**Hand-over after the visit to the joint purchasing office of the state horticultural colleges**

The colleges want a six-axis collaborative robot arm with a picking gripper, for glasshouse trials and teaching. They buy by framework tender, 600 a year.

What the tender will ask:
- 5 kg at the tool flange, gripper included. Reach 886.5 mm from shoulder axis to last wrist axis, because the benches are laid out for it.
- 150°/s on the three main axes and 180°/s on the wrist. The base and the tool's own axis turn at least 150° each way.
- Repeats within ±0.2 mm.
- Picks anything from a stalk to fruit 55 mm across without bruising: 8 N of grip, with a force signal. A 20 N knock on the fingertips does no damage.
- People work within its reach without a fence (ISO 10218-1). If power fails, the loaded tool sags 25 mm at most.
- Damp, dust and spray: IP54 up to the tool flange. Nothing outside the arm may catch on plants.
- Under 30 kg complete, so that two people can lift it.

What it must fit:
- Tool flange to ISO 9409-1-50-4-M6. Classes change grippers often, and the flange's own threads should not wear from it.
- Existing bench plates: four M8 on a 148 mm circle, with two 6 mm dowels on the same circle, 146.64 mm apart. Newer pedestals: four M8 threads on a 120 mm circle. Both must work.
- Our present control cabinet: 48 V, 20 A peak, 200 W on average, CAN bus.

College technicians do the repairs. They want to change a failed axis on site with hand tools, and to stock few kinds of spares.

Price decides most of the score. We need a works cost under €9,000 for arm and gripper, without the cabinet.

---

**What the shoulder has to hold**

I number the axes J1 (base) to J6 (tool). The links come first, because they set the torques. The reach is split into 408 mm of upper arm, 376 mm of forearm and 102.5 mm of wrist, together 886.5 mm.

With the arm stretched out level, 5 kg at 886.5 mm puts 43 N m on J2. My estimated link masses (11.5 kg upper arm with its two joints, 2.8 kg forearm, 3.4 kg wrist) add about 69 N m, so J2 carries about 112 N m. J3 carries about 44 N m, J4 about 9 N m and J5 about 5 N m. J6 carries almost nothing while the load is centred. J1 only accelerates the arm.

I could take J3's motor and gear out of the elbow and drive it by belt from the shoulder. That takes at most 5 kg × 9.81 × 0.408 m = 20 N m off J2. But it makes the elbow a design of its own, and a failed axis is then no longer one unit to change. So each axis is a complete T-shaped module, with its output at one end and a port on its side.

Three sizes of module would suit the torques best, since J3 needs less than half of J2's torque. The cost target and the spares shelf decide for two: 120 mm across for J1 to J3 and 76 mm for J4 to J6. That makes 1,800 of each a year.

The modules sit beside the links, not in forks. A fork needs a second bearing and its own castings. The forearm steps back 121.5 mm from the upper arm and the wrist returns 102.5 mm, so J5 runs only 19 mm beside the upper arm's axis and hardly twists it.

**Inside a module**

A planetary gear with 3 arcminutes of play would let the tool wander 0.00087 × 886.5 = 0.77 mm, so I use strain wave gears. Each comes with its crossed roller output bearing.

| Axes | Need | Gear, rated / peak | Motor |
|---|---|---|---|
| J1 to J3 | 112 N m | 87 / 204 N m | 2 N m |
| J4 to J6 | 9 N m | 10 / 36 N m | 0.42 N m |

The hat is fixed and the rigid ring drives, so the ratio is 101. J2's motor then gives 112 / 101 = 1.1 N m before losses, and turns at 25 × 101 = 2,525 rpm for 150°/s. J2's load is over the gear's rating but under the 140 N m that it bears as a mean.

Nothing may hang outside, so the wires go through the joint. Slip rings would wear and cost more, and 150° each way doesn't need them. Frameless ring motors leave room for a hollow shaft, and a tube in it turns with the output. Four wires (48 V, ground and a CAN pair) run through the tube, clamped in rubber at both ends. In a large joint they twist through at most 175° over 131 mm.

The tube also carries an absolute encoder behind the motor. Its 19 bits are worth 0.01 mm at full reach.

The hollow shaft has a price. The wave generator is rigid and only the shaft centres it, so its seats have 0.005 mm of play and are paired by gauge.

For power failure I chose a sprung pin that drops between the twelve points of a steel star on the rotor. A bought friction brake would hold at any angle, but it costs more than a laser-cut star and a small solenoid. The star is clamped between bronze linings and slips at 2 × 300 N × 0.18 × 18 mm × 101 = about 200 N m of output. That is well over the 112 N m of load. Rougher linings could lift it past the gear's peak of 204 N m, but the gear bears 369 N m for a moment.

**Joining modules with a spanner**

Screws driven from inside a flange would mean emptying the module to reach them. Instead, hexagon screws stay in the port. Their heads pass through keyholes in the output flange, a twist of 10° (13° in the wrist) brings them over slots, and a spanner tightens them through the open seam. Twelve M5 at 5.5 kN on a 100 mm circle hold 12 × 5,500 × 0.15 × 0.05 = 495 N m by friction. Eight M3 at 2 kN on a 61 mm circle hold 73 N m. A locating screw fixes the angle.

The seam is 9 mm wide (10 mm in the wrist). A split acetal ring and a rubber band with a lip on each edge close it. Lip seals keep the gear's grease in, and a foam gasket lies under each cap.

**Links, foot and processes**

The upper arm is stock 6061 tube, 88.9 × 80.9 mm, bonded and pinned into two collars, each held on its port by eight M5 screws. At full load it bends the tool down by 78 N m × 265 mm / (69 GPa × 963,000 mm⁴) × 680 mm = 0.2 mm, the same each time. The same tube in steel would add 1.5 kg. The forearm is 73 mm tube on two bonded stubs.

At 1,800 a year of each size, the housings pay for steel dies: gravity die castings in A356. Every hollow draws out to the rear, the front or the port, with 2° of draft and 1.5 mm of stock where it is machined. Milling them from solid would turn most of each block into chips. The foot and the elbow fitting are needed only 600 times a year and are sand-cast.

The caps are moulded in PC-ABS. The output flanges are turned from 7075, since screw heads bear on what their slots leave. The rotor shafts are 42CrMo4, hardened and ground where seals run. Brake stars and the steel plates that carry brake and encoders are laser-cut. Gears, motors, encoders, bearings and solenoids are bought.

The foot takes the 148 mm pattern directly. The pedestals' 120 mm circle lies right under the wall of the foot's neck, where no screw head can go, so a 15 mm plate adapts one to the other.

**The hand**

Hard jaws would press 10 N into a small patch of fruit. Suction fails on stalks. I use two ribbed TPU fingers that bend round what they press.

A servo turns two geared levers, 32 mm long, and a link beside each keeps its finger parallel. A slide would also do that, but it has rails to clog. The fingers open to 2 × (10.5 + 32 sin 58° − 5.8) = 63.7 mm, less 0.4 mm for the force sensor on one of them. At 0.65 N m the grip is 0.65 / (2 × 0.032) = 10 N when shut and 19 N wide open.

A changer plate stays on the tool flange. Grippers come off it by four M4 screws, so the flange's M6 threads are left alone.

**Assembly and service**

In each housing the order is stator, rotor, rear plate, gear, brake, encoders and board. The arm is then built upward from the foot, with the wires threaded at each joint. The caps go on when all is plugged, and the gripper last.

**Check against the brief**

- *Payload 5 kg:* to be tested. Stretched out level, J2 carries more than its rating. With the load's centre 100 mm ahead of the flange, J4 does too, at about 13 N m. Both gears' life has to be worked out from the mean torque of a picking cycle.
- *Reach:* met, 886.5 mm.
- *Speed:* not shown on J1 to J3, with only 3% in hand (2,525 of the motor's 2,600 rpm). A drop of 1.4 V on the 48 V line uses that up; if the wires lose more, the motor needs a faster winding. The wrist motors' torque at 3,030 rpm is to be tested.
- *Turning range:* met, 175° each way on base and tool axis. The elbow stops sooner, where links would meet.
- *±0.2 mm:* to be tested.
- *Fruit size:* met, 63 mm.
- *Grip of 8 N:* to be tested, since the linkage may lose only a fifth of its 10 N. The sensor gives the signal. Bruising is to be tested: at 55 mm the same torque gives 0.65 / (2 × 0.032 × cos 46°) = 15 N, so it must be lowered there.
- *20 N knock:* to be tested. The frame sees only 53 MPa, but the links' eyes and the pivots are weaker. Up or down, the knock puts 20 N × 112 mm = 2.2 N m on one finger's two M3 pivots. Their stress must be calculated first, and may call for thicker ones.
- *Work without a fence:* to be tested with the cabinet. Contact is sensed from motor current. Open lever gears would pinch, so a bent aluminium cover hangs ahead of their teeth from the servo's front ears, and the frame's deck has a tongue under it. The slot between them is 5 mm high and the teeth meet 10 mm behind its mouth, too deep for a fingertip. Ahead of the cover the levers still close on each other, which is part of the test.
- *Sag:* to be tested. From rest each pin catches within one star point, 360° / 12 / 101 = 0.3°, which adds up to about 8 mm at the flange and 11 mm at the fingertips. The stars slip further while they stop the load. With the gripper stretched out too and the load's centre 100 mm ahead of the flange, J2 carries about 118 N m. Its star then slips by 0.3° × 118 / (200 − 118) = 0.43°, or 8 mm at the fingertips. J3's (50 of 200 N m) and J4's (13 of 29 N m) add about 1 mm each. That makes 21 mm before friction in the gear helps, where six points would make 42 mm. But closer points leave the pin less room: 10° of free turn, which pass in 0.7 ms at full speed. Whether it still drops in there must be tested. If not, the boards must brake the motors first. The sum also takes the pins to drop at once. In 10 ms the tool would first fall 9.81 × 0.01² / 2 = 0.5 mm, and J2's star would slip further for it, which adds about 1 mm in all. In 20 ms it would be about 5 mm, and the sum 26 mm, so the pins' drop must be timed too. With a friction of 0.15 instead of 0.18 it would be about 28 mm even without delay, so each star's slip torque has to be measured and its springs matched.
- *IP54:* to be tested. The gripper is open, and the pedestal must be closed.
- *Nothing to catch on plants:* met from the base connector up to the tool socket, missed beyond it. The gripper's cable runs in the open, with nearly two turns round the tool end. The force sensor's lead hangs free too. Before release both have to be cut to length and laid in a smooth duct, which is one more part to take off when grippers are changed. Its way past the plug and the changer's screws, and the slack that the moving finger needs, have still to be worked out.
- *Mass:* met by estimate, 25.5 kg with plate and gripper.
- *Both mountings and the ISO flange:* met, with the 148 mm circle and dowel holes 146.64 mm apart in the foot, the 120 mm circle in the plate, and four M6 on 50 mm at the tool. The changer plate spares the flange's threads.
- *Cabinet:* it runs on 48 V and CAN. The 20 A peak and the 200 W average are to be tested.
- *Hand tools:* met for the couplings. The CAN plugs' housings must come off before the wires can be drawn through.
- *Few spares:* met, with two kinds of module for six axes.
- *Works cost:* not costed; quotes have to be gathered for it. Two module sizes, die-cast housings, stock tube and laser-cut sheet serve it.

There are two more weak spots. No axis has a hard stop, so only the controller protects the wires from overwinding. Each has to get one, under 10° wide to leave the 175° each way. The fingers also move 15 mm forward as they close, which the picking program must allow for.

The changes due before release aren't in the model yet: it still has no hard stops, and the gripper's cable and sensor lead are uncut and without a duct.

design.py (build123d, millimetres) builds the pieces and their assembly, and ends with product, the parts list, where each made piece names the folder of its shop programs. Its other words: bodies: what moves as one, the first standing still; joins: how the copies of a body hold; joints: a tree, each at 0 in the pose drawn; loops: pins that close a linkage; couples: gears, screws, belts and cables; cables: drawn only; order: each copy with the way it comes from, and how far; show: about six seconds of the product at work; stands: false if it is held, hung or bolted down; mounted: what a wall, door or bench holds; yearly: how many are made in a year; spec: the ratings, loads, sizes and flows of such a product; drives: what moves each axis; tools: tool points with their payload; unit: two parts of one bought reducer or screw; tolerances: datums, sizes and fits that matter, by piece. Part 1 of 4:

FILE: design.py
"""Six-axis collaborative arm, 5 kg, 886.5 mm reach, on its mounting plate and with a soft-fingered picking gripper."""

import math
from collections import defaultdict
from functools import cache

from build123d import *


# ---------------------------------------------------------------- axes and pose
SHOULDER_HEIGHT = 121.5  # mounting face to J2
SHOULDER_OFFSET = 140.5  # J1 to the upper arm's axis
UPPER_ARM = 408  # J2 to J3
ELBOW_OFFSET = 121.5  # upper arm's axis back to the forearm's
FOREARM = 376  # J3 to J4
WRIST_OFFSET = 102.5  # forearm's axis to J5, and J4 to J6
TOOL_OFFSET = 94  # J5 to the tool flange
TRAVEL = 175  # every axis, each way from its zero
FOOT_TURN = 75  # the base connector, from +x
UPPER_LEAN, FOREARM_LEAN, WRIST_LEAN = 34.5, -85, 3  # from upright, toward +x
BASE_ZERO = 90  # J1 is at zero with the connector at the back
SOCKET_TURN = 45  # the tool socket, from the top toward the front
BASE_TURN, ELBOW_TURN, WRIST_1_TURN, WRIST_2_TURN = BASE_ZERO - FOOT_TURN, FOREARM_LEAN - UPPER_LEAN, WRIST_LEAN - FOREARM_LEAN, -90  # from their zeros

# ---------------------------------------------------------------- shop sizes
PITCH = {2: 0.4, 2.5: 0.45, 3: 0.5, 4: 0.7, 5: 0.8, 6: 1, 8: 1.25}  # ISO 261 coarse
TAP_DRILL = {2: 1.6, 2.5: 2.05, 3: 2.5, 4: 3.3, 5: 4.2, 6: 5, 8: 6.8}
CLEARANCE = {2: 2.4, 2.5: 2.9, 3: 3.4, 4: 4.5, 5: 5.5, 6: 6.6, 8: 9}  # ISO 273 medium
COUNTERBORE = {3: 6, 4: 7.5, 5: 9, 6: 10.5, 8: 14}
HEAD = {2: 3.8, 2.5: 4.5, 3: 5.5, 4: 7, 5: 8.5, 6: 10, 8: 13}  # ISO 4762
KEY = {2: 1.5, 2.5: 2, 3: 2.5, 4: 3, 5: 4, 6: 5, 8: 6}
HEXAGON = {3: (5.5, 2), 4: (7, 2.8), 5: (8, 3.5)}  # ISO 4017: across flats, height
DRILL_POINT = 140
LEAD_IN = 0.4  # chamfer on pilots, bores and shaft ends
PILOT_PLAY = 0.04  # comes off a spigot's diameter
RECESS_PLAY = 0.1  # the same, in the wide recess of a port
CLOSE_PLAY = 0.02  # the same, on the output flange's pilot and in a bonded bearing seat: H6/h5, fine-turned to a gauge
TRUE_PLAY = 0.005  # the same, on the pilots and seats that centre the rigid wave generator: ground or fine-turned, paired by gauge, and fitted with the housing warm
COAT_ROOM = 0.02  # an H7 bore that is anodised is cut this much over its size, and the coat takes half of that back
BOND_PLAY = 0.1  # comes off a bonded tube's diameter
BOND_GROOVE, BOND_GROOVE_DEEP, BOND_PIN = (16, 21), 0.2, 4  # a bonded spigot carries its epoxy in a groove, this far from its end, and is pinned
REAM_FIT = 0.02  # a dowel's hole is this much under its size to press, and over to slip
CAST_STOCK, CAST_DRAFT, CAST_ROUND = 1.5, 2, 1.5
BOARD_THICK = 1.6
GASKET_THICK, GASKET_SQUEEZED = 3, 2  # closed-cell foam
READER_LONG, READER_WIDE, READER_HIGH, READER_HOLES, READER_GRIP, READER_GAP = 18, 9, 5, 12, 3, 0.5  # encoder read head
BALL_D, BALL_GAP, BALL_PLAY = 3.5, 2.3, 0.04  # in the rotor's bearings
ENCODER_WIDE = 4  # magnetic rim
CAN_WIRE, BRAKE_WIRE = 0.9, 0.7  # AWG 26 for JST GH contacts, which take 0.76 to 1.0, and AWG 28 for JST SH, which take 0.4 to 0.8
SIGNAL_CABLE = 1.2  # up to seven twisted cores of 0.4, AWG 32, for JST SH
WIRE_GRIP, RUBBER_GRIP, GROMMET_LIP, GROMMET_WALL, GROMMET_CUP, GROMMET_WEB, PLUG_LONG = 0.15, 0.3, 1, 1.2, 1.5, 2, 6  # the rubber clamps at both ends of a twisting run
BAND_SQUEEZE = 0.25  # each lip of a band is drawn this far into the face that it seals on
BAND_INSET = 1  # the large band's lips are moulded this much smaller across, so that once stretched they lie inside the cast edges of the seam
RING_PLAY = 0.15  # at each end of a sliding ring


class Module:
    """A joint module. Z is its axis and points to the output; the side port's axis is X. Each size is given as (large, small)."""

    def __init__(J, name, column):
        pick = lambda *both: both[column]
        J.name, J.large = name, column == 0

        # housing
        J.od = pick(120, 76)  # barrel
        J.nose = pick(118, 74)  # ahead of the crease, and the port's neck
        J.front = pick(60, 45.5)  # end of the barrel at the output
        J.spigot_d, J.top = pick(114, 71.6), J.front + pick(1.5, 2.5)  # the step that the sliding ring runs on
        J.crease_top, J.crease_side, J.neck_blend = pick(56, 43), pick(27, 25), pick(4, 3)
        J.rim_z, J.rim_slant = pick(-49, -30), pick(17, 15)  # the rear rim is longest on the port's side
        J.rim_bore = pick(114, 70.4)
        J.sleeve_d = pick(92, 56)  # carries the stator
        J.sleeve_floor = pick(16, 15.5)
        J.rib_angles, J.rib_wide = pick((65, 115, 245, 295), (40, 140, 220, 320)), pick(9, 7)
        J.pockets, J.pocket_d, J.pocket_hub, J.pocket_rib, J.way_d = pick(8, 6), pick(85, 51), pick(26, 17), pick(4, 3), pick(18, 11)  # ribbed face of the port
        J.way_floor = pick(50, 31)  # the cable way opens into the room round the sleeve

        # twist-lock coupling between a port and an output flange
        J.port, J.lip = pick(66.5, 43.5), pick(5, 3.5)  # mating face of the port, and the lip that stands round it
        J.face, J.flange_d, J.flange_thick = pick(74, 59), pick(113, 70), pick(7.5, 5)
        J.coupling_pcd, J.coupling_n, J.coupling_m, J.coupling_long = pick(100, 61), pick(12, 8), pick(5, 3), pick(16, 12)
        J.captive_d, J.captive_thick = pick(9, 6), pick(1, 0.5)  # ISO 10673 S washer under each head
        J.coupling_angles = [360 / J.coupling_n * (k + 0.5) for k in range(J.coupling_n)]
        J.coupling_grip = J.coupling_long - J.flange_thick - J.captive_thick
        J.keyhole, J.twist = pick(9.6, 6.8), pick(10, 13)
        J.locator_m, J.locator_long = pick(4, 2.5), pick(4, 3)
        J.locator_z, J.notch_r, J.notch_wide, J.notch_deep = J.locator_m / 2 + 0.1, pick(56, 34.3), J.locator_m + 0.1, J.locator_m + 0.4  # the notch that the locating screw enters
        J.seam = J.face - J.lip - J.front  # the gap that the sliding ring and the band close
        J.ring_od, J.band_stretch, J.band_od = pick(115.9, 73.4), pick(1.2, 0.7), pick(118.4, 74.7)  # the ring under the band

        # strain wave gear, hat type, with its crossed roller bearing: sizes 25 and 14
        J.gear_size, J.ratio = pick(25, 14), 100
        J.gear_d, J.seat, J.brim, J.brim_bore = pick(110, 70), pick(30, 26.5), pick(3.3, 2.5), pick(88, 52)
        J.outer_top, J.race_d = pick(52, 40.5), pick(89, 53.5)
        J.spline_back, J.spline_face, J.spline_d, J.spline_bore = pick(54, 43), pick(64, 50), pick(85, 50), pick(64, 36)
        J.gear_m, J.gear_n, J.gear_pcd, J.gear_long = pick(4, 3), pick(12, 8), pick(102, 64), pick(30, 20)
        J.out_pcd, J.out_long, J.out_seat = pick(77, 44), pick(25, 16), J.face - 4.2
        J.cam_front, J.cam_wide, J.cam_long = J.spline_face - 1.5, pick(10, 6), pick(14, 10)
        J.brim_oring, J.spline_oring, J.flex_wall = pick((92, 1), (55, 1)), pick((66, 1), (37, 0.7)), pick(0.6, 0.5)  # the O-rings: bore and cord
        J.skirt_d, J.skirt_long = J.spline_d + 2.4, 2.5  # the output flange is centred on the circular spline's ground outside
        J.rated, J.peak, J.speed = pick(87, 10), pick(204, 36), pick(150, 180)  # N m and degrees a second at the output; the gear bears 140 (14) as a mean and 369 (70) for a moment

        # rotor shaft, its bearings and seal
        J.shaft_bore, J.shaft_end = pick(22, 12.5), pick(30, 17)
        J.key, J.key_long, J.key_sunk = pick(4, 2), pick(10, 8), pick(2.5, 1.2)  # DIN 6885 A
        J.clip_thick, J.clip_groove, J.clip_lug, J.clip_back, J.clip_gap, J.clip_hole = pick(1.5, 1), pick(28.6, 16.2), pick(5, 3.8), pick(3.5, 2.3), pick(4.2, 3.3), pick(2, 1.7)  # DIN 471
        J.bearing_bore, J.bearing_od, J.bearing_wide = pick(40, 20), pick(52, 32), 7  # 6808, 6804
        J.front_seat, J.rear_seat, J.journal = J.bearing_od + TRUE_PLAY, J.bearing_od + CLOSE_PLAY, J.bearing_bore + 0.015  # H5, H7 for the bond, and m5, which the bearings' C3 clearance allows for
        J.seal_track = J.shaft_end - TRUE_PLAY  # h4: it is the wave generator's seat too
        J.bearing_land, J.bearing_lip = pick(43.5, 23.5), pick(46, 28)  # shoulders on the inner and the outer ring
        J.washer_od, J.washer_id, J.washer_thick, J.washer_high = pick(51.6, 31.6), pick(46.4, 26.4), pick(0.6, 0.4), pick(2.4, 1.6)
        J.washer_z, J.land_long = J.seat - pick(4, 3), pick(1.2, 0.6)
        J.front_bearing = J.washer_z - J.washer_high  # its face toward the gear
        J.seal_od, J.seal_wide = pick(37, 23), pick(4, 3)
        J.seal_z = J.spline_face + pick(1.5, 1)
        J.shaft_front = J.seal_z + J.seal_wide + 0.5
        J.wall_seal_od, J.wall_bore, J.wall_seal_z = pick(47, 26), pick(45, 24), J.washer_z + pick(0.8, 0.7)  # a second lip seal, between the gear and the motor
        J.wall_track, J.wall_track_end = J.bearing_bore - 0.04, J.wall_seal_z + J.seal_wide + 1

        # frameless motor
        J.stator_od, J.stator_bore, J.stack, J.coil_high, J.stator_rim = pick(85, 50), pick(63, 35), pick(23, 14), pick(5.5, 4), pick(2.2, 1.6)
        J.magnet_bore, J.air_gap, J.magnet_over, J.slots, J.poles = pick(51, 26), 0.6, 2, 18, 20
        J.stack_front, J.wall_back, J.coil_room = 11.5, pick(18, 16.5), pick(82, 48)
        J.stator_seat = J.stator_od + 0.05
        J.phase_wire, J.bus_wire = pick(2, 1.4), pick(2.6, 1.8)  # the tool board's Micro-Fit contacts take up to 1.85

        # rear bearing plate
        J.plate_seat, J.plate_front, J.plate_back, J.plate_d = pick(-21, -9.5), pick(-18.5, -7.5), pick(-30, -16), pick(107, 66)
        J.plate_room = pick(111.6, 69)
        J.plate_m, J.plate_r, J.plate_long = pick(4, 3), pick(49, 29.5), pick(16, 12)
        J.harness_notch, J.lead_notch, J.lead_angle = pick(16, 12), pick(10, 8), 90
        J.coil_r = (J.stator_od / 2 - J.stator_rim + J.stator_bore / 2 + 1.3) / 2  # the phase leads leave here

        # pin brake
        J.sheet = pick(3.04, 2.28)  # brake and encoder plates
        J.star_seat, J.star_thick = pick(-31, -16.7), pick(1.9, 1.52)  # the shaft's shoulder; a light star keeps the blow on the pin small
        J.star_tip, J.star_root, J.star_points, J.star_wide = pick(67.2, 43.2), pick(50, 32), 12, pick(4, 3)
        J.lining_od, J.lining_thick, J.thrust_thick, J.clutch_bore = pick(44, 26), pick(1, 0.5), pick(1.21, 0.76), J.shaft_end + 0.2
        J.flat = J.shaft_end / 2 - pick(1, 0.7)  # drives the thrust washer
        J.star_back = J.star_seat - J.lining_thick - J.star_thick
        J.thrust_back = J.star_back - J.lining_thick - J.thrust_thick
        J.spring_od, J.spring_bore, J.spring_thick, J.spring_free = pick(46.5, 27.7), pick(30.5, 17.3), pick(0.6, 0.4), pick(1.5, 1)  # disc springs of the ball bearing series
        # Nested springs add their forces. On two linings with a friction of 0.18 the star slips at 197 (29) N m of output:
        # over the 110 (10) that the loaded arm weighs, and under the gear's peak.
        J.springs, J.spring_fitted, J.spring_newtons = pick(2, 1), pick(0.85, 0.6), pick(150, 80)
        J.rear_clip = J.thrust_back - J.spring_fitted - (J.springs - 1) * J.spring_thick  # its face toward the star
        J.brake_angle, J.brake_r = pick(180, 152), pick(36, 23.5)
        J.solenoid_d, J.solenoid_long, J.solenoid_m, J.solenoid_pitch = pick(20, 13), pick(17, 13.5), pick(12, 8), pick(1, 0.75)
        J.pin_d, J.pin_collar, J.pin_collar_long, J.stroke = pick(5, 3), pick(10, 7), pick(3, 2.4), pick(3.2, 2.5)
        J.stem_d, J.stem_guided = pick(4, 3), pick(3, 2)  # the pin's stem passes outside the star and stays in the bearing plate
        J.guide_d, J.guide_deep = J.stem_d + 0.1, J.stem_guided + J.stroke + 0.5

        # pillars and what they carry
        J.pillar_m, J.pillar_r = pick(4, 3), pick(48, 29)
        J.pillar_angles = pick((45, 135, 225, 315), (60, 180, 300))
        J.pillar_long = pick((8, 8, 10, 15), (6, 6, 10, 8))
        J.pillar_z = [J.plate_back]  # the foot of each tier, and the top of the last
        for long, carried in zip(J.pillar_long, (J.sheet, J.sheet, BOARD_THICK, 0)):
            J.pillar_z.append(J.pillar_z[-1] - long - carried)
        J.brake_plate, J.encoder_plate, J.board_top, J.pillar_top = J.pillar_z[1:]  # rear faces
        J.brake_plate_bore = pick(48, 25)
        J.dowel_d, J.dowel_long, J.dowel_angles = pick(4, 3), pick(30, 22), (22, 202)  # locate both plates on the bearing plate, and take the brake's blows
        J.dowel_holes = (J.dowel_d + 0.2, J.dowel_d + REAM_FIT)  # the far dowel only clocks a plate; the one beside the brake places it
        J.puller_m = pick(3, 2.5)  # two threads in each encoder ring
        J.reader_angle, J.encoder_d = pick(270, 240), pick(46, 30)
        J.reader_r = J.encoder_d / 2 + READER_GAP + READER_WIDE / 2
        J.motor_ring, J.motor_ring_bore = J.brake_plate - 0.5, J.shaft_end - 1
        J.bush_d, J.bush_collar, J.bush_flange = pick(23, 14), pick(26, 16.5), 1
        J.output_ring = J.encoder_plate - J.bush_flange - 0.4
        J.board_d, J.board_bore = pick(107, 66), pick(16, 11)

        # sockets on the drive board: angle, radius of the mouth (negative if it faces the bore), sideways, pitch, height of the wires
        J.run_r, terminal, high = pick(50.8, 31), pick(5.08, 3.5), pick(4.2, 3.5)
        J.bore_angle = pick(200, 190)
        J.sockets = {
            "port power": (0, pick(39, 23), pick(-4.5, -3.6), terminal, high),
            "port CAN": (0, pick(42, 23.5), pick(5.4, 4.2), 1.25, 2.2),
            "bore power": (J.bore_angle, pick(-19, -9.5), 0, terminal, high),
            "bore CAN": (J.bore_angle + 180, pick(-14, -8.5), 0, 1.25, 2.2),
            "motor": (J.lead_angle, pick(40, 23), 0, terminal, high),
            "Hall sensors": (pick(112, 114), pick(45, 26.5), 0, 1, 6.3),  # upright
            "brake": (J.brake_angle, pick(45, 26), 0, 1, 2),
            "motor encoder": (J.reader_angle, pick(43, 23.5), pick(-6.2, -5), 1, 2),
            "output encoder": (J.reader_angle, pick(43, 23.5), pick(6.2, 5), 1, 2),
        }

        # cable tube
        J.tube_stock, J.tube_bore, J.tube_run, J.tube_end = pick(19.05, 11.112), pick(15, 8), pick(18.8, 10.9), pick(18, 10)
        J.bush_bore = J.tube_run + 0.2  # the bore closes when the bush is pressed in, and again as the joint warms
        J.motor_ring_seat, J.output_ring_seat = J.motor_ring_bore + pick(0.03, 0.025), J.tube_end + pick(0.04, 0.03)  # the encoder rings, whose bores are H6, are pressed on
        J.plug_wall = pick(2, 0.8)
        J.waves, J.wave_high = pick(4, 6), pick(3, 1.5)  # the wires snake through the tube with 2.7 (2.2) of slack, of which a twist of 175 degrees takes 0.1
        J.liner_wall, J.liner_long = pick(0.5, 0.4), J.face - J.output_ring + ENCODER_WIDE
        J.hub_d, J.hub_thick, J.hub_boss, J.hub_long, J.hub_pcd, J.hub_m, J.hub_screw = pick(56, 36), pick(2.5, 2), pick(21, 12), pick(9, 7), pick(46, 29), pick(3, 2.5), 6

        # cap
        J.cap_z, J.cap_d, J.cap_round, J.cap_draft = pick(-85, -57), pick(113, 71), pick(3.5, 3), 1.5
        J.cap_wall, J.cap_floor = pick(2.3, 2), pick(2.8, 2)
        J.skirt_play = 0.4  # a side, over the barrel as cast
        J.bead_d, J.bead_back, J.bead_draft, J.skirt = J.od + 3.2, 4, 0.6, 1
        J.well_d, J.well_floor, J.cap_screw, J.cap_screw_flange = pick(9.6, 7.4), pick(2.3, 2), pick(8, 6), pick(9.2, 6.9)


LARGE, SMALL = Module("Large", 0), Module("Small", 1)

# ribs of the large cap: grooves square to the port, and the plain field for the maker's name
GROOVE_PITCH, GROOVE_WIDE, GROOVE_DEEP, GROOVES, GROOVE_FIELD = 5.4, 2.4, 0.9, 18, 104
NAME_FIELD = (24, 30, 36, 42)  # half lengths, at the four middle grooves

# top of the small cap: a raised field, flat along the port's axis, that slopes to both sides until its step runs out
CROWN_D, CROWN_HIGH, CROWN_ROUND, CROWN_FLAT, CROWN_SLOPE = 61, 1.4, 2, 46, 12

# the wrist band's lips stand on beads that turn in round the ring's edges, so that they meet the narrow faces once the band is stretched
BEAD_BORE, BEAD_LONG, BEAD_CREST = 71.7, 1, (71.9, 72.5)  # as moulded; fitted, the crests lie between 72.6 and 73.4

# ---------------------------------------------------------------- foot and mounting plate
PLATE_D, PLATE_THICK, PLATE_BORE = 192, 15, 76.2
PLATE_BOLTS, PLATE_BOLT_PCD, PLATE_BOLT_TURN, PLATE_BOLT_SUNK = 4, 120, 0, 8.5  # to the pedestal, under the foot
FOOT_D, FOOT_FLANGE, FOOT_BORE, FOOT_BLEND = 172, 20, 84, 4
FOOT_PCD, FOOT_HOLE, FOOT_BOLT, FOOT_BOLT_LONG, FOOT_SEAT = 148, 8.5, 8, 30, 18.5
DOWEL_D, DOWEL_SPAN, DOWEL_OFFSET, DOWEL_LONG, DOWEL_SUNK = 6, 146.64, 10, 20, 10
DOWEL_PRESS, DOWEL_SLIP = DOWEL_D - REAM_FIT, DOWEL_D + REAM_FIT
DOWELS = [(DOWEL_OFFSET, side * DOWEL_SPAN / 2) for side in (-1, 1)]
DOWEL_POSITION = 0.03  # the zone that each of their holes lies in, in foot and plate
FOOT_PORT = SHOULDER_HEIGHT - LARGE.face
INLET_Z, INLET_BOSS, INLET_FACE, INLET_M, INLET_PITCH, INLET_THREAD = 16, 32, 87, 20, 1.5, 12
INLET_RING, INLET_FLUTES = 29, 12

# ---------------------------------------------------------------- upper arm, elbow and forearm
UPPER_OD, UPPER_BORE, UPPER_END = 88.9, 80.9, 88  # stock tube; its turned ends
COLLAR_BAND, COLLAR_FLARE, COLLAR_LONG, COLLAR_NECK = 13, 30, 33.5, 93  # from the port's mating face
COLLAR_STOP, COLLAR_BORE, COLLAR_SEAT, COLLAR_SCREW = 5, 81, 12.5, 20
COLLAR_ANGLES = [a for a in LARGE.coupling_angles if a % 90 != 45]
COLLAR_PIN_Z, COLLAR_PIN_LONG = 12, 18  # opposite the locating screw
UPPER_TUBE = UPPER_ARM - 2 * (LARGE.port + COLLAR_STOP)
ELBOW_IN, ELBOW_OUT = ELBOW_OFFSET - LARGE.face, 65.5  # its two mating faces, from the corner
ELBOW_WALL, ELBOW_RINGS, ELBOW_BORES = 4.5, (14, 10), (84, 50)
FOREARM_OD, FOREARM_BORE, FOREARM_SOCKET = 73.025, 66.6, 67.5  # stock tube; its bored ends
STUB_NECK, STUB_GROOVE, STUB_SHOULDER, STUB_SPIGOT, STUB_BORE, STUB_HOLLOW = 50, 4.5, 0.5, 24, 42, 61  # the groove takes a 5.5 spanner
STUB_PIN_Z, STUB_PIN_LONG = 12, 8  # from the tube's end, on the locating screw's side
STUB_STOP = SMALL.flange_thick + STUB_GROOVE + STUB_SHOULDER
FOREARM_TUBE = FOREARM - ELBOW_OUT - SMALL.port - 2 * STUB_STOP
FOREARM_BAND = STUB_STOP - SMALL.lip

# ---------------------------------------------------------------- tool end, ISO 9409-1-50-4-M6
TOOL_LONG = TOOL_OFFSET - SMALL.face
TOOL_SEAM_Z, TOOL_SEAM_WIDE, TOOL_SEAM_DEEP = 2.5, 0.5, 0.3
ISO_SPIGOT, ISO_SPIGOT_LONG, ISO_RECESS, ISO_PCD, ISO_M, ISO_DEEP = 63, 6, 31.5, 50, 6, 6  # under the gripper
ISO_DOWEL_HOLE, ISO_RECESS_CUT = DOWEL_D + COAT_ROOM, ISO_RECESS + COAT_ROOM  # 6 H7 and 31.5 H7 once anodised
TOOL_LIP_EDGE = 0.2  # leaves the band a face up to 73.6
TOOL_ROOM, TOOL_LEDGE, TOOL_WELL, TOOL_FLOOR = 50, 22, 34, 25
TOOL_BOARD_D, TOOL_BOARD_PCD, TOOL_BOARD_M, TOOL_BOARD_SCREW, TOOL_BOARD_ANGLES = 48, 41, 2.5, 6, (0, 120, 240)
SOCKET_Z, SOCKET_SEAT, SOCKET_SPOT, SOCKET_M, SOCKET_PITCH, SOCKET_TAIL, SOCKET_END = 11, 36, 14, 10, 0.75, 10, 49
TOOL_PLUG_D, TOOL_PLUG_FLUTES, TOOL_PLUG_KNURL = 13, 30, 6

TOOL_SOCKETS = {"power": (-10, -6, 0, 3, 2.4), "CAN": (240, 8, 0, 1.25, 4.2), "tool": (180, 15, 0, 1.25, 4.2)}  # listed like the drive board's; the last two are upright
TOOL_POWER_PLUG, TOOL_POWER_PEG, TOOL_PEG_D = 7, 4.6, 3  # the plug stands this far out of its socket, whose peg lies this far behind the mouth
TOOL_PEG_R = TOOL_POWER_PEG - TOOL_SOCKETS["power"][1]

# ---------------------------------------------------------------- gripper's mount: Z from the tool flange, Y up
CHANGER_D, CHANGER_THICK, CHANGER_SPIGOT, CHANGER_GRIP, CHANGER_PILOT, CHANGER_DOWEL = 78, 10, 4, 4, 38, 10  # its pilots, screws and dowel
ADAPTER_THICK, ADAPTER_NECK, ADAPTER_LONG, ADAPTER_PCD, ADAPTER_BORE, ADAPTER_GRIP, ADAPTER_SCREW = 12, 58, 20, 68, 24, 6, 12  # its bore and screws
PALM_D, PALM_THICK, PALM_PCD, PALM_SCREW, GRIPPER_PILOT = 62, 10, 42, 16, 2
PALM_Z = CHANGER_THICK + ADAPTER_LONG
POSTS, POST_LONG = [(x, y) for x in (-16, 16) for y in (15, -16)], 12
FRAME_Z, FRAME_DECK, SERVO_Z = PALM_Z + PALM_THICK + POST_LONG, -28, 67

# ---------------------------------------------------------------- gripper's hand: X across, Y forward from the servo's axis, Z down from the deck
SHEET, BEND_R = 2.28, 2.5  # frame and finger holders
FRAME_WIDE, FRAME_HIGH, FRAME_FRONT = 62, 48, 11
FRAME_BACK = FRAME_Z - SERVO_Z
SECTOR_MODULE, SECTOR_TEETH, SECTOR_ADDENDUM, SECTOR_BACKLASH = 1.5, 14, 1.35, 0.2
SECTOR_X = SECTOR_MODULE * SECTOR_TEETH / 2
LEVER_THICK, LEVER_WIDE, LEVER_LONG, LEVER_BOW, LEVER_ANGLE, LEVER_SWING = 3.04, 7, 32, 4, 25, 33  # the angle is outward, at mid-stroke; the bow clears the servo's front post
GRIP_POSE = 10  # the levers stand this far open from mid-stroke
GRIP_SHUT, GRIP_OPEN = -LEVER_SWING - GRIP_POSE, LEVER_SWING - GRIP_POSE  # the fingers meet, and open to 63
PIVOT_D, PIVOT_LONG, PIVOT_THREAD, PIVOT_HEAD, PIVOT_HOLE, PIVOT_SEAT, PIVOT_DOWEL = 4, 4, 8, 7, 4.03, 3.1, 6  # shoulder screws in reamed or ground eyes
SEAT_WASHER, PIVOT_WASHER = 0.5, 0.8  # steel under the shoulder, and nylon round it
LEVER_Z, LINK_Z = -SEAT_WASHER - PIVOT_WASHER - LEVER_THICK, SHEET + SEAT_WASHER + PIVOT_WASHER  # the levers lie on the deck and the links under it
SERVO_LONG, SERVO_WIDE, SERVO_AXIS, SERVO_UP, SERVO_DOWN, SERVO_BOSS = 40.4, 20, 9.7, 10, 26.7, 1.6  # standard servo case
SERVO_EARS, SERVO_EAR, SERVO_HOLES, SERVO_POST = 54.5, 2.5, (49.5, 10), 18
SERVO_MIDDLE = SERVO_AXIS - SERVO_LONG / 2
FRONT_POSTS, LINK_PIVOTS = ([(side * SERVO_HOLES[0] / 2, y * SERVO_HOLES[1] / 2) for side in (1, -1)] for y in (1, -1))  # the links' pivots screw into the servo's rear posts
LINK_OUT, LINK_BACK = SERVO_HOLES[0] / 2 - SECTOR_X, SERVO_HOLES[1] / 2  # from the sector's axis: lever and link stay 11.8 or more apart
HORN_D, HORN_THICK, HORN_PCD, HORN_SEAT, HORN_FACE = 20, 2.5, 14, 10, SERVO_POST + SERVO_EAR + LEVER_Z  # 25-tooth disc horn
COVER_AHEAD, COVER_TAB, COVER_HIGH, COVER_FLOOR = 13.5, 8, HORN_FACE - 0.6, (24, 10)  # the gear cover hangs from the servo's ears to just over the levers, and the deck has a tongue under it
HOLDER_AHEAD, HOLDER_HIGH, HOLDER_EYE = 7.5, 24, 9
FINGER_LONG, FINGER_ROOT, FINGER_TIP, FINGER_HIGH, FINGER_UP, FINGER_FACE = 70, 20, 4, 24, 10, 5.8  # its gripping face lies FINGER_FACE inside the lever's pin; its tip and its width
HEEL_LONG, HEEL_HIGH = 10, 27
FINGER_WALL, FINGER_SOLE, FINGER_RIB, FINGER_RIBS, FINGER_DRAFT = 2, 3, 1.6, (14, 24, 34, 44, 53), 0.5
FINGER_SCREWS, FINGER_BOSS, FINGER_BOSS_LONG, FINGER_PILOT = (6, 14), 6, 9.5, 2.2
SENSOR_LONG, SENSOR_WIDE, SENSOR_THICK, SENSOR_AHEAD = 64, 10, 0.4, 4  # up to the fingertip


# ---------------------------------------------------------------- features that many pieces share
UP, DOWN = (Align.CENTER, Align.CENTER, Align.MIN), (Align.CENTER, Align.CENTER, Align.MAX)
sin, cos, tan = (lambda a, f=f: f(math.radians(a)) for f in (math.sin, math.cos, math.tan))


def polar(r, angle, z=0):
    return Vector(r * cos(angle), r * sin(angle), z)


def round_about(r, angles, z=0):
    """Places on a circle, each turned to look outward."""
    return [Rot(0, 0, a) * Pos(r, 0, z) for a in angles]


def evenly(count, first=0):
    return [first + 360 / count * k for k in range(count)]


def half_section(*corners):
    """The outline of a round piece through (diameter, z); a third number chamfers that corner."""
    points = [Vector(c[0] / 2, c[1]) for c in corners]
    outline = []
    for k, corner in enumerate(corners):
        here, beside = points[k], (points[k - 1], points[(k + 1) % len(points)])
        outline += [here + (p - here).normalized() * corner[2] for p in beside] if len(corner) > 2 else [here]
    with BuildSketch(Plane.XZ) as section:
        with BuildLine():
            Polyline(*outline, close=True)
        make_face()
    return section.sketch


def tap_depths(m, screw):
    """Thread and drill depth for a screw that reaches so far in."""
    thread = round(screw + 1.5 * PITCH[m] + 0.05, 1)
    return thread, round(thread + 1.5 * PITCH[m] + 0.1, 1)


def point(d):
    return d / 2 / tan(DRILL_POINT / 2)


@cache
def tapped_hole(m, screw):
    """A blind tapped hole with its mouth on z = 0."""
    thread, drill = tap_depths(m, screw)
    core = TAP_DRILL[m]
    with BuildPart() as hole:
        revolve(half_section((0, 0), (m, 0), (m, -thread), (core, -thread), (core, -drill), (0, -drill - point(core))), Axis.Z)
    return hole.part


@cache
def port_cuts(J):
    """What is machined into a port: the recess for the flange, the screw ring and the locating screw's thread. The mating face is z = 0."""
    with BuildPart() as cuts:
        revolve(half_section((0, 0), (J.flange_d, 0), (J.flange_d, J.lip - LEAD_IN), (J.flange_d + 2 * LEAD_IN, J.lip), (J.nose + 1, J.lip), (J.nose + 1, J.lip + 3), (0, J.lip + 3)), Axis.Z)
        with Locations(*round_about(J.coupling_pcd / 2, J.coupling_angles)):
            add(tapped_hole(J.coupling_m, J.coupling_grip))
        with Locations(Location((J.flange_d / 2 - 1, 0, J.locator_z), (0, 90, 0))):
            Cylinder(J.locator_m / 2, 6, align=UP)
    return cuts.part


def keyholes(J):
    """The heads pass the round openings; a twist brings the shanks into the slots."""
    with BuildSketch() as holes:
        for angle in J.coupling_angles:
            with BuildLine(mode=Mode.PRIVATE) as path:
                CenterArc((0, 0), J.coupling_pcd / 2, angle, J.twist)
            SlotArc(path.edge(), CLEARANCE[J.coupling_m])
            with Locations(polar(J.coupling_pcd / 2, angle + J.twist)):
                Circle(J.keyhole / 2)
    return holes.sketch


def notch(r, angle, wide, reach=30):
    """A round-ended slot that runs outward from r."""
    with BuildSketch() as slot:
        with Locations(Rot(0, 0, angle) * Pos(r + reach / 2, 0)):
            SlotCenterToCenter(reach, wide)
    return slot.sketch


# ---------------------------------------------------------------- joint housing and cap
def rim_plane(J):
    return Plane(origin=(0, 0, J.rim_z), x_dir=(cos(J.rim_slant), 0, -sin(J.rim_slant)), z_dir=(sin(J.rim_slant), 0, cos(J.rim_slant)))


def port_plane(J):
    """On the port's mating face, looking out; its X points at the locating screw, on the cap's side."""
    return Plane(origin=(J.port, 0, 0), x_dir=(0, 0, -1), z_dir=(1, 0, 0))


@cache
def housing_skin(J):
    """The outside as cast, with stock on the front, the port and the rim."""
    front = J.top + CAST_STOCK
    with BuildPart() as neck:
        with BuildSketch(Plane.YZ):
            Circle(J.nose / 2 - 0.05)
        extrude(amount=J.port + J.lip + CAST_STOCK)
    with BuildPart() as barrel:
        Cylinder(J.od / 2, 2 * J.od)
        add(neck.part)
        fillet(barrel.edges().filter_by(GeomType.BSPLINE), J.neck_blend)
        with BuildSketch(Plane.YZ):  # the barrel steps down to the nose along a curved crease
            with BuildLine():
                ThreePointArc((-J.od / 2 - 1, J.crease_side - 1), (0, J.crease_top), (J.od / 2 + 1, J.crease_side - 1))
                Polyline((J.od / 2 + 1, J.crease_side - 1), (J.od / 2 + 1, front + 1), (-J.od / 2 - 1, front + 1), (-J.od / 2 - 1, J.crease_side - 1))
            make_face()
        extrude(amount=J.od, both=True, mode=Mode.SUBTRACT)
        Cylinder(J.nose / 2, front, align=UP)
        add(neck.part)
        split(bisect_by=Plane.XY.offset(front), keep=Keep.BOTTOM)
        split(bisect_by=rim_plane(J).offset(-CAST_STOCK), keep=Keep.TOP)
    return barrel.part


@cache
def housing_rear_room(J):
    """Drawn out to the rear: the room under the cap, the pockets round the stator's sleeve, and the rough bores."""
    slope, stock = tan(CAST_DRAFT), 2 * CAST_STOCK
    longest, sleeve_end = J.rim_z - J.od / 2 * tan(J.rim_slant), J.plate_seat - CAST_STOCK
    tall = J.sleeve_floor - sleeve_end
    with BuildPart() as sleeve:
        with Locations((0, 0, sleeve_end)):
            Cone(J.sleeve_d / 2, J.sleeve_d / 2 + (tall + 1) * slope, tall + 1, align=UP)
        with BuildSketch(Plane.XY.offset(sleeve_end)):
            with Locations(*round_about(J.od / 2 - 5, J.rib_angles)):
                Rectangle(J.od - J.sleeve_d, J.rib_wide)
        extrude(amount=tall + 1, taper=-CAST_DRAFT)
    bore, lip, floor = J.coil_room - stock, J.wall_bore - stock, J.wall_back - CAST_STOCK
    with BuildPart() as room:
        revolve(half_section((0, 2 * J.cap_z), (J.rim_bore + 2 * (longest - 2 * J.cap_z) * slope, 2 * J.cap_z), (J.rim_bore - 2 * (J.sleeve_floor - longest) * slope, J.sleeve_floor), (0, J.sleeve_floor)), Axis.Z)
        add(sleeve.part, mode=Mode.SUBTRACT)
        fillet([e for e in room.edges() if e.bounding_box().max.Z > J.sleeve_floor - 0.01], CAST_ROUND)
        revolve(half_section((0, sleeve_end - 1), (bore + 2 * (floor - sleeve_end + 1) * slope, sleeve_end - 1), (bore, floor), (lip, floor), (lip - 2 * (J.seat + CAST_STOCK - floor) * slope, J.seat + CAST_STOCK), (0, J.seat + CAST_STOCK)), Axis.Z)
    return room.part


@cache
def housing_front_room(J):
    """Drawn out to the front: the gear's chamber, rough."""
    mouth, floor, front = J.gear_d - 2 * CAST_STOCK, J.seat + CAST_STOCK, J.top + CAST_STOCK
    across = lambda z: mouth + 2 * (z - front) * tan(CAST_DRAFT)
    with BuildPart() as room:
        revolve(half_section((0, floor), (across(floor), floor), (across(2 * J.front), 2 * J.front), (0, 2 * J.front)), Axis.Z)
    return room.part


@cache
def housing_port_room(J):
    """Drawn out of the port: the rough recess, the pockets between its ribs, and the cable way in the rearmost one."""
    reach = J.pocket_d / 2 - J.way_d / 2
    with BuildSketch() as pockets:
        Circle(J.pocket_d / 2)
        Circle(J.pocket_hub / 2, mode=Mode.SUBTRACT)
        with PolarLocations(J.od / 2, J.pockets, 180 / J.pockets):
            Rectangle(J.od, J.pocket_rib, mode=Mode.SUBTRACT)
        Polygon((0, 0), polar(J.od, -180 / J.pockets), polar(J.od, 180 / J.pockets), align=None, mode=Mode.SUBTRACT)
        add(notch(0, 0, J.way_d + 2 * J.pocket_rib, J.od), mode=Mode.SUBTRACT)
        offset(amount=-J.pocket_rib / 2)
        offset(amount=J.pocket_rib / 2)  # rounds the corners
    mouth = port_plane(J).offset(CAST_STOCK)
    with BuildPart() as room:
        extrude([mouth * pocket for pocket in pockets.faces()], J.port - J.pocket_d / 2 + 5, dir=(-1, 0, 0), taper=CAST_DRAFT)
        Cylinder(J.nose / 2, 2 * J.od, mode=Mode.SUBTRACT)
        extrude(mouth * notch(0, 0, J.way_d, reach), J.port + CAST_STOCK - J.way_floor, dir=(-1, 0, 0), taper=CAST_DRAFT)
        with Locations(mouth):
            Cone(J.flange_d / 2 - CAST_STOCK, J.flange_d / 2 - CAST_STOCK + J.od * tan(CAST_DRAFT), J.od, align=UP)
    return room.part


@cache
def housing_casting(J):
    with BuildPart() as casting:
        add(housing_skin(J))
        for room in (housing_rear_room, housing_front_room, housing_port_room):
            add(room(J), mode=Mode.SUBTRACT)
    return casting.part


def housing_front(J):
    """(diameter, z) from the inside outward: the lip seal's seat, the gear's, and the step for the sliding ring."""
    return [(J.wall_bore, J.wall_seal_z), (J.wall_seal_od, J.wall_seal_z), (J.wall_seal_od, J.seat, 0.3), (J.gear_d, J.seat), (J.gear_d, J.top, 0.3), (J.spigot_d, J.top, 0.2), (J.spigot_d, J.front), (J.od + 20, J.front)]


def housing_rear_bore(J):
    """(diameter, z) from the rear: the plate's seat, the stator's, the front bearing's and its shoulder."""
    return [(J.plate_room, J.plate_seat), (J.stator_seat + 2 * LEAD_IN, J.plate_seat), (J.stator_seat, J.plate_seat + LEAD_IN), (J.stator_seat, J.stack_front), (J.coil_room, J.stack_front), (J.coil_room, J.wall_back),
            (J.front_seat + 2 * LEAD_IN, J.wall_back), (J.front_seat, J.wall_back + LEAD_IN), (J.front_seat, J.washer_z), (J.wall_bore, J.washer_z)]


@cache
def make_housing(J):
    with BuildPart() as housing:
        add(housing_casting(J))
        split(bisect_by=rim_plane(J), keep=Keep.TOP)
        revolve(half_section((0, J.cap_z), (J.plate_room, J.cap_z), *housing_rear_bore(J), *housing_front(J), (J.od + 20, J.top + 3), (0, J.top + 3)), Axis.Z, mode=Mode.SUBTRACT)
        with Locations(*round_about(J.gear_pcd / 2, evenly(J.gear_n), J.seat)):
            add(tapped_hole(J.gear_m, J.gear_long - (J.outer_top - J.seat)), mode=Mode.SUBTRACT)
        with Locations(*[p * Rot(180, 0, 0) for p in round_about(J.plate_r, J.rib_angles, J.plate_seat)]):
            add(tapped_hole(J.plate_m, J.plate_long - (J.plate_seat - J.plate_back)), mode=Mode.SUBTRACT)
        with Locations(port_plane(J)):
            add(port_cuts(J), mode=Mode.SUBTRACT)
    return housing.part


def cap_grooves(J):
    with BuildSketch() as grooves:
        with GridLocations(GROOVE_PITCH, 0, GROOVES, 1):
            Rectangle(GROOVE_WIDE, J.od)
        Circle(GROOVE_FIELD / 2, mode=Mode.INTERSECT)
        for k, half in enumerate(NAME_FIELD):
            with Locations(((k - 1.5) * GROOVE_PITCH, 0)):
                Rectangle(GROOVE_PITCH, 2 * half, mode=Mode.SUBTRACT)
        with Locations(*round_about(J.pillar_r, J.pillar_angles)):
            Circle(J.well_d / 2 + 1.5, mode=Mode.SUBTRACT)
    return [groove for groove in grooves.faces() if groove.area > 2 * GROOVE_WIDE**2]


def cap_cup(J, wall=0, floor=0):
    """The cap's closed end as a solid, this far inside its side and its top."""
    top, tall = J.cap_z + floor, -J.cap_z
    across, flare, shoulder = J.cap_d / 2 - wall + floor * tan(J.cap_draft), tall * tan(J.cap_draft), top if J.large else top + CROWN_HIGH
    with BuildPart() as cup:
        with Locations((0, 0, shoulder)):
            Cone(across, across + flare, tall, align=UP)
        fillet(cup.faces().sort_by(Axis.Z)[0].edges(), J.cap_round - wall)
        if not J.large:
            with Locations((0, 0, top)):
                Cone((CROWN_D - wall) / 2, (CROWN_D - wall) / 2 + CROWN_HIGH, CROWN_HIGH, align=UP)
            fillet(cup.faces().sort_by(Axis.Z)[0].edges(), CROWN_ROUND)
            for side in (-1, 1):
                with BuildPart(mode=Mode.INTERSECT) as slope:
                    with Locations((0, 0, shoulder)):
                        Cone(across + 0.05 - flare, across + 0.05 + flare, 2 * tall)
                    split(bisect_by=Plane((0, side * CROWN_FLAT / 2, top), z_dir=(0, -side * sin(CROWN_SLOPE), cos(CROWN_SLOPE))), keep=Keep.TOP)
                    fillet(slope.faces().sort_by(Axis.Z)[0].edges(), J.cap_round - wall)
    return cup.part


@cache
def cap_outside(J):
    """The cap as a solid, up to the end of its skirt."""
    rim, tall = rim_plane(J), -J.cap_z
    with BuildPart() as bead:
        with Locations((0, 0, J.rim_z)):
            Cone(J.bead_d / 2 - tall * tan(J.bead_draft), J.bead_d / 2 + tall * tan(J.bead_draft), 2 * tall)
        split(bisect_by=rim.offset(-J.bead_back), keep=Keep.TOP)
        fillet(bead.faces().sort_by(Axis.Z)[0].edges(), 1.2)
    with BuildPart() as cap:
        add(cap_cup(J))
        add(bead.part)
        split(bisect_by=rim.offset(J.skirt), keep=Keep.BOTTOM)
        with BuildSketch(Plane.XY.offset(J.pillar_top - J.well_floor)):  # wells for the screw heads; on the small cap they open to the edge
            for angle in J.pillar_angles:
                if J.large:
                    with Locations(polar(J.pillar_r, angle)):
                        Circle(J.well_d / 2)
                else:
                    add(notch(J.pillar_r, angle, J.well_d))
        extrude(amount=-10, taper=-J.cap_draft, mode=Mode.SUBTRACT)
        if J.large:
            extrude([Pos(0, 0, J.cap_z) * groove for groove in cap_grooves(J)], GROOVE_DEEP, dir=(0, 0, 1), mode=Mode.SUBTRACT)
    return cap.part


@cache
def cap_inside(J):
    """The room in the cap, with the skirt's bore and the screw holes."""
    with BuildPart() as skirt:
        Cylinder(J.od / 2 + J.skirt_play, -2 * J.cap_z)
        split(bisect_by=rim_plane(J).offset(-GASKET_SQUEEZED), keep=Keep.TOP)
    with BuildPart() as room:
        add(cap_cup(J, J.cap_wall, J.cap_floor))
        with BuildSketch(Plane.XY.offset(J.pillar_top)):  # bosses that stand on the pillars
            for angle in J.pillar_angles:
                add(notch(J.pillar_r, angle, J.well_d + 3.4))
        extrude(amount=-10, taper=-J.cap_draft, mode=Mode.SUBTRACT)
        add(skirt.part)
        with Locations(*round_about(J.pillar_r, J.pillar_angles, J.pillar_top)):
            Cylinder(CLEARANCE[J.pillar_m] / 2, J.well_floor, align=DOWN)
    return room.part


@cache
def make_cap(J):
    with BuildPart() as cap:
        add(cap_outside(J))
        add(cap_inside(J), mode=Mode.SUBTRACT)
    return cap.part


def gasket_edges(J):
    """Outer and inner half axes: the rim is a slanted cut through the barrel."""
    return [(r / cos(J.rim_slant) - trim, r) for r, trim in ((J.od / 2, 0.15), (J.od / 2 - 3.2, 0.15))]


@cache
def make_gasket(J):
    with BuildPart() as gasket:
        with BuildSketch():
            Ellipse(*gasket_edges(J)[0])
            Ellipse(*gasket_edges(J)[1], mode=Mode.SUBTRACT)
        extrude(amount=GASKET_THICK)
    return gasket.part


# ---------------------------------------------------------------- made pieces inside a joint
@cache
def make_output_flange(J):
    rim, back, hub_seat = J.flange_d - RECESS_PLAY, J.face - J.flange_thick, J.face - J.hub_thick
    pilot, rear = J.spline_d + CLOSE_PLAY, J.spline_face - J.skirt_long
    with BuildPart() as flange:
        revolve(half_section((J.hub_d, J.face, LEAD_IN), (rim, J.face, LEAD_IN), (rim, back, LEAD_IN), (J.skirt_d, back), (J.skirt_d, rear, 0.2), (pilot, rear, LEAD_IN), (pilot, J.spline_face),
                             (J.seal_od + 4, J.spline_face), (J.seal_od + 4, J.seal_z - 0.5), (J.seal_od, J.seal_z - 0.5, LEAD_IN), (J.seal_od, J.seal_z + J.seal_wide), (J.shaft_end + 2, J.seal_z + J.seal_wide),
                             (J.shaft_end + 2, hub_seat), (J.hub_d, hub_seat)), Axis.Z)
        extrude(Pos(0, 0, back) * keyholes(J), J.flange_thick, mode=Mode.SUBTRACT)
        extrude(Pos(0, 0, J.face) * notch(J.notch_r, 0, J.notch_wide), -J.notch_deep, mode=Mode.SUBTRACT)
        with Locations(*round_about(J.out_pcd / 2, evenly(J.gear_n), J.face)):
            CounterBoreHole(CLEARANCE[J.gear_m] / 2, COUNTERBORE[J.gear_m] / 2, J.face - J.out_seat)
        with Locations(*round_about(J.hub_pcd / 2, evenly(3, 60), hub_seat)):
            add(tapped_hole(J.hub_m, J.hub_screw - J.hub_thick), mode=Mode.SUBTRACT)
    return flange.part


@cache
def make_tube_hub(J):
    """Holds the cable tube in the output flange; its face is z = 0."""
    rim = J.hub_d - PILOT_PLAY
    with BuildPart() as hub:
        revolve(half_section((J.tube_bore, 0, 0.6), (rim, 0, 0.3), (rim, -J.hub_thick, 0.4), (J.hub_boss, -J.hub_thick), (J.hub_boss, -J.hub_long, 0.2), (J.tube_end, -J.hub_long, 0.3), (J.tube_end, -1.5), (J.tube_bore, -1.5)), Axis.Z)
        with PolarLocations(J.hub_pcd / 2, 3, 60):
            CounterSinkHole(CLEARANCE[J.hub_m] / 2, 1.12 * J.hub_m, counter_sink_angle=90)
    return hub.part


@cache
def make_cable_tube(J):
    """Turns with the output: guards the wires and carries the absolute encoder's ring."""
    front, rear, end = J.face - 1.5, J.output_ring - ENCODER_WIDE, J.tube_end - PILOT_PLAY
    with BuildPart() as tube:
        revolve(half_section((J.tube_bore, front, 0.3), (end, front, 0.4), (end, J.face - J.hub_long - 1), (J.tube_stock, J.face - J.hub_long - 1), (J.tube_stock, J.output_ring + 9), (J.tube_run, J.output_ring + 8),
                             (J.tube_run, J.output_ring), (J.output_ring_seat, J.output_ring), (J.output_ring_seat, rear, 0.3), (J.tube_bore, rear, 0.3)), Axis.Z)
    return tube.part


def bundled(J, k):
    """Where wire k of the harness lies in this size's bundle: the power pair side by side and the CAN pair behind them, all touching."""
    d, behind = J.bus_wire, math.sqrt(J.bus_wire * CAN_WIRE)
    return Vector([(0, d / 2), (0, -d / 2), (-behind, -CAN_WIRE / 2), (-behind, CAN_WIRE / 2)][k])


def wire_size(J, k):
    return J.bus_wire if k < 2 else CAN_WIRE


def wire_holes(J):
    """One opening with four lobes, each WIRE_GRIP a side tighter than its wire, so that the bundle can neither turn nor slide."""
    with BuildSketch() as holes:
        for k in range(4):
            with Locations(bundled(J, k)):
                Circle(wire_size(J, k) / 2 - WIRE_GRIP)
        Polygon(*[bundled(J, k) for k in (0, 3, 2, 1)], align=None)
    return holes.sketch


@cache
def wire_plug_outside(J):
    body = J.tube_bore - 2 * J.liner_wall + RUBBER_GRIP
    with BuildPart() as plug:
        revolve(half_section((0, GROMMET_LIP), (J.tube_bore + 2, GROMMET_LIP, 0.4), (J.tube_bore + 2, 0), (body, 0), (body, -PLUG_LONG, 0.6), (0, -PLUG_LONG)), Axis.Z)
    return plug.part

@cache
def wire_plug_room(J):
    """The wires are gripped under the head; further in they are free to twist."""
    mouth = J.tube_bore - 2 * J.liner_wall - 2 * J.plug_wall
    with BuildPart() as room:
        extrude(Pos(0, 0, GROMMET_LIP) * wire_holes(J), GROMMET_LIP + PLUG_LONG, dir=(0, 0, -1))
        revolve(half_section((0, -GROMMET_WEB), (mouth - 0.2, -GROMMET_WEB), (mouth, -PLUG_LONG), (0, -PLUG_LONG)), Axis.Z)
    return room.part


@cache
def make_wire_plug(J):
    """Clamps the harness in the cable tube's mouth, so that it turns with the output. It is pressed in with the axis at zero, its lobes in line with the grommet's."""
    with BuildPart() as plug:
        add(wire_plug_outside(J))
        add(wire_plug_room(J), mode=Mode.SUBTRACT)
    return plug.part


@cache
def grommet_outside(J):
    """The board's underside is z = 0."""
    neck, lip, end = J.board_bore + RUBBER_GRIP, J.board_bore + 2.4, GROMMET_CUP + GROMMET_WEB
    with BuildPart() as grommet:
        revolve(half_section((0, -BOARD_THICK - GROMMET_LIP), (lip, -BOARD_THICK - GROMMET_LIP, 0.6), (lip, -BOARD_THICK), (neck, -BOARD_THICK), (neck, 0), (lip, 0), (lip, GROMMET_LIP), (J.board_bore - 1, end), (0, end)), Axis.Z)
    return grommet.part


@cache
def grommet_room(J):
    """A cup in which the wires bend over to their sockets."""
    mouth, rear = J.board_bore - 2 * GROMMET_WALL, -BOARD_THICK - GROMMET_LIP
    with BuildPart() as room:
        revolve(half_section((0, GROMMET_CUP), (mouth - 0.3, GROMMET_CUP, 0.5), (mouth, rear), (0, rear)), Axis.Z)
        extrude(wire_holes(J), GROMMET_CUP + GROMMET_WEB, dir=(0, 0, 1))
    return room.part


@cache
def make_grommet(J):
    """Clamps the harness in the drive board's bore, so that no twist or pull reaches a terminal."""
    with BuildPart() as grommet:
        add(grommet_outside(J))
        add(grommet_room(J), mode=Mode.SUBTRACT)
    return grommet.part


def key_z(J):
    return J.cam_front - J.cam_long / 2


def flat_end(J):
    return J.star_back - J.lining_thick + 0.3


@cache
def make_rotor_shaft(J):
    end, seat, free = J.seal_track, J.journal, J.bearing_bore - 0.4
    front_stop, rear_stop, rear = J.front_bearing - J.bearing_wide, J.plate_front, J.motor_ring - ENCODER_WIDE
    magnet_stop, magnet = J.stack_front + J.magnet_over, J.magnet_bore - 0.03
    groove, clip_back = J.clip_thick + 0.1, J.rear_clip - J.clip_thick
    with BuildPart() as shaft:
        revolve(half_section(
            (J.shaft_bore, J.shaft_front, 0.3), (end, J.shaft_front, 0.5),  # the lip seal runs here
            (end, J.cam_front + groove), (J.clip_groove, J.cam_front + groove), (J.clip_groove, J.cam_front), (end, J.cam_front),
            (end, J.cam_front - J.cam_long), (free, J.cam_front - J.cam_long, 0.2),  # the wave generator's seat
            (free, J.wall_track_end + 0.7), (J.wall_track, J.wall_track_end), (J.wall_track, J.front_bearing + 1),  # the second lip seal runs here
            (seat, J.front_bearing + 0.3), (seat, front_stop), (J.bearing_land, front_stop), (J.bearing_land, front_stop - J.land_long),
            (J.magnet_bore + 2, front_stop - J.land_long, 0.2), (J.magnet_bore + 2, magnet_stop, 0.2), (magnet, magnet_stop), (magnet, J.stack_front - J.stack - J.magnet_over - 1, 0.5),
            (J.bearing_land, J.stack_front - J.stack - J.magnet_over - 1), (J.bearing_land, rear_stop), (seat, rear_stop), (seat, rear_stop - J.bearing_wide - 0.3), (free, rear_stop - J.bearing_wide - 1),
            (free, J.star_seat), (end, J.star_seat),  # the brake's front lining bears on this shoulder
            (end, clip_back + groove), (J.clip_groove, clip_back + groove), (J.clip_groove, clip_back), (end, clip_back),  # the disc springs push the circlip to the rear wall
            (end, J.motor_ring), (J.motor_ring_seat, J.motor_ring), (J.motor_ring_seat, rear, 0.3), (J.shaft_bore, rear, 0.3)), Axis.Z)
        with BuildSketch(Plane.YZ.offset(J.shaft_end / 2 - J.key_sunk)):
            with Locations((0, key_z(J))):
                SlotOverall(J.key_long + 0.1, J.key, rotation=90)
        extrude(amount=J.key, mode=Mode.SUBTRACT)
        with Locations((J.flat, 0, flat_end(J))):
            Box(J.shaft_end, J.shaft_end, -rear, align=(Align.MIN, Align.CENTER, Align.MAX), mode=Mode.SUBTRACT)
    return shaft.part


def wire_notches(J):
    """(r, angle, width) of the ways for the harness and for the motor's leads through the rear plate."""
    return [(J.way_floor, 0, J.harness_notch), (J.coil_r + 1, J.lead_angle, J.lead_notch)]


@cache
def make_bearing_plate(J):
    pilot, stop = J.stator_seat - TRUE_PLAY, J.plate_front - J.bearing_wide
    with BuildPart() as plate:
        revolve(half_section((J.rear_seat, J.plate_front, LEAD_IN), (pilot, J.plate_front, LEAD_IN), (pilot, J.plate_seat), (J.plate_d, J.plate_seat, LEAD_IN), (J.plate_d, J.plate_back, LEAD_IN),
                             (J.bearing_lip, J.plate_back, 0.3), (J.bearing_lip, stop), (J.rear_seat, stop)), Axis.Z)
        with Locations(*round_about(J.plate_r, J.rib_angles)):
            Hole(CLEARANCE[J.plate_m] / 2)
        with Locations(*round_about(J.pillar_r, J.pillar_angles)):
            Hole(J.pillar_m / 2)
        with Locations(*round_about(J.pillar_r, J.dowel_angles)):
            Hole((J.dowel_d - REAM_FIT) / 2)
        with Locations(polar(J.brake_r, J.brake_angle, J.plate_back)):
            Cylinder(J.guide_d / 2, J.guide_deep, align=UP, mode=Mode.SUBTRACT)
        for way in wire_notches(J):
            extrude(notch(*way), J.plate_back, mode=Mode.SUBTRACT)
    return plate.part


@cache
def make_brake_star(J):
    """Pressed between two linings on the rotor shaft, so that it slips before the gear is overloaded."""
    with BuildPart() as star:
        with BuildSketch() as flat:
            with PolarLocations(J.star_tip / 4, J.star_points):
                Rectangle(J.star_tip / 2 + 1, J.star_wide)
            Circle(J.star_tip / 2, mode=Mode.INTERSECT)
            Circle(J.star_root / 2)
            fillet(flat.vertices(), 1)
            Circle(J.clutch_bore / 2, mode=Mode.SUBTRACT)
        extrude(amount=J.star_thick)
    return star.part


@cache
def make_thrust_washer(J):
    """Turns with the shaft, by its flat, so that only the linings slip."""
    with BuildSketch() as hole:
        Circle(J.clutch_bore / 2)
        split(bisect_by=Plane.YZ.offset(J.flat + 0.1), keep=Keep.BOTTOM)
        fillet(hole.vertices().group_by(Axis.X)[-1], 0.5)
    with BuildPart() as washer:
        Cylinder(J.spring_od / 2, J.thrust_thick, align=UP)
        extrude(hole.sketch, J.thrust_thick, dir=(0, 0, 1), mode=Mode.SUBTRACT)
    return washer.part


def reader_holes(J):
    return [Rot(0, 0, J.reader_angle) * Pos(J.reader_r, side * READER_HOLES / 2) for side in (-1, 1)]


def stack_notches(J):
    """(r, angle, width) of the ways that wires take past the plates and the board."""
    return [(J.way_floor + 1.5, 0, J.harness_notch), (J.way_floor, J.lead_angle, J.lead_notch)]


def stack_plate(J, bore, ways):
    """A round plate on the pillars and the dowels, with the two threads for an encoder's reader."""
    with BuildSketch() as flat:
        Circle(J.plate_d / 2)
        for way in ways:
            add(notch(*way), mode=Mode.SUBTRACT)
        fillet([v for v in flat.vertices() if abs(Vector(v).length - J.plate_d / 2) < 0.01 and abs(v.Y) > 0.01], 1)
        Circle(bore / 2, mode=Mode.SUBTRACT)
        with Locations(*round_about(J.pillar_r, J.pillar_angles)):
            Circle(CLEARANCE[J.pillar_m] / 2, mode=Mode.SUBTRACT)
        for place, hole in zip(round_about(J.pillar_r, J.dowel_angles), J.dowel_holes):
            with Locations(place):
                Circle(hole / 2, mode=Mode.SUBTRACT)
        with Locations(*reader_holes(J)):
            Circle(1, mode=Mode.SUBTRACT)
    return flat.sketch


@cache
def make_brake_plate(J):
    with BuildPart() as plate:
        extrude(stack_plate(J, J.brake_plate_bore, stack_notches(J)), J.sheet)
        with Locations(polar(J.brake_r, J.brake_angle)):
            Hole(J.solenoid_m / 2)
    return plate.part


@cache
def make_encoder_plate(J):
    ways = [*stack_notches(J), (J.brake_r, J.brake_angle, J.solenoid_d + 1.5), (J.reader_r + READER_WIDE / 2 + 9, J.reader_angle, 16)]
    with BuildPart() as plate:
        extrude(stack_plate(J, J.bush_d, ways), J.sheet)
    return plate.part


@cache
def make_support_bush(J):
    """Steadies the cable tube behind the motor, so that the absolute encoder runs true."""
    body, bore = J.bush_d + 0.08, J.bush_bore
    with BuildPart() as bush:
        revolve(half_section((bore, -J.bush_flange, 0.3), (J.bush_collar, -J.bush_flange), (J.bush_collar, 0), (body, 0), (body, J.sheet + 0.7, 0.4), (bore, J.sheet + 0.7, 0.4)), Axis.Z)
    return bush.part


def board_notches(J):
    return [*stack_notches(J), (J.board_d / 2 + 0.5, J.brake_angle, 8), (J.board_d / 2 + 2.5, J.reader_angle, 16)]


@cache
def make_drive_board(J):
    """Seen from the cap, so its Y is the module's -Y."""
    with BuildPart() as board:
        with BuildSketch():
            Circle(J.board_d / 2)
            for r, angle, wide in board_notches(J):
                add(notch(r, -angle, wide), mode=Mode.SUBTRACT)
            Circle(J.board_bore / 2, mode=Mode.SUBTRACT)
            with Locations(*round_about(J.pillar_r, J.pillar_angles)):
                Circle((4.3 if J.large else 3.2) / 2, mode=Mode.SUBTRACT)
        extrude(amount=BOARD_THICK)
    return board.part


def ring_shoulder(J):
    """The small ring's outside stops this far short at both ends, to back the beads of its band."""
    return 0 if J.large else BEAD_LONG - RING_PLAY


def ring_section(J):
    """(diameter, z) of the sliding ring, which rides on the flange's rim at z = 0 and on the housing's step at its other edge."""
    bore, wide, high = J.flange_d + 0.1, J.spigot_d + 0.1, J.seam - 2 * RING_PLAY
    step, slope, near, far = high - (J.top - J.front), 2 * tan(0.6), ring_shoulder(J), high - ring_shoulder(J)
    sleeve = [(bore + near * slope, 0), (BEAD_BORE - near * slope, 0), (BEAD_BORE, near)] if near else []  # runs on under the bead
    return [(bore, near), *sleeve, (J.ring_od + (far - near) * slope, near), (J.ring_od, far), (wide + (far - step) * slope, far), (wide, step), (bore + (step - near) * slope, step)]


@cache
def make_sliding_ring(J):
    """Split, so that it springs into the open seam."""
    with BuildPart() as ring:
        revolve(half_section(*ring_section(J)), Axis.Z)
        with BuildSketch(Plane.XY.offset(ring_shoulder(J))):
            with Locations((J.flange_d / 2, 0)):
                Rectangle(10, 0.8)
        extrude(amount=J.seam, taper=-0.6, both=True, mode=Mode.SUBTRACT)
    return ring.part


def band_sizes(J):
    """Bore, outside and seam of a joint's band, which is stretched over the sliding ring."""
    return J.ring_od - J.band_stretch, J.band_od, J.seam


FOREARM_BAND_SIZES = (SMALL.flange_d - 0.9, FOREARM_OD + 0.4, FOREARM_BAND)
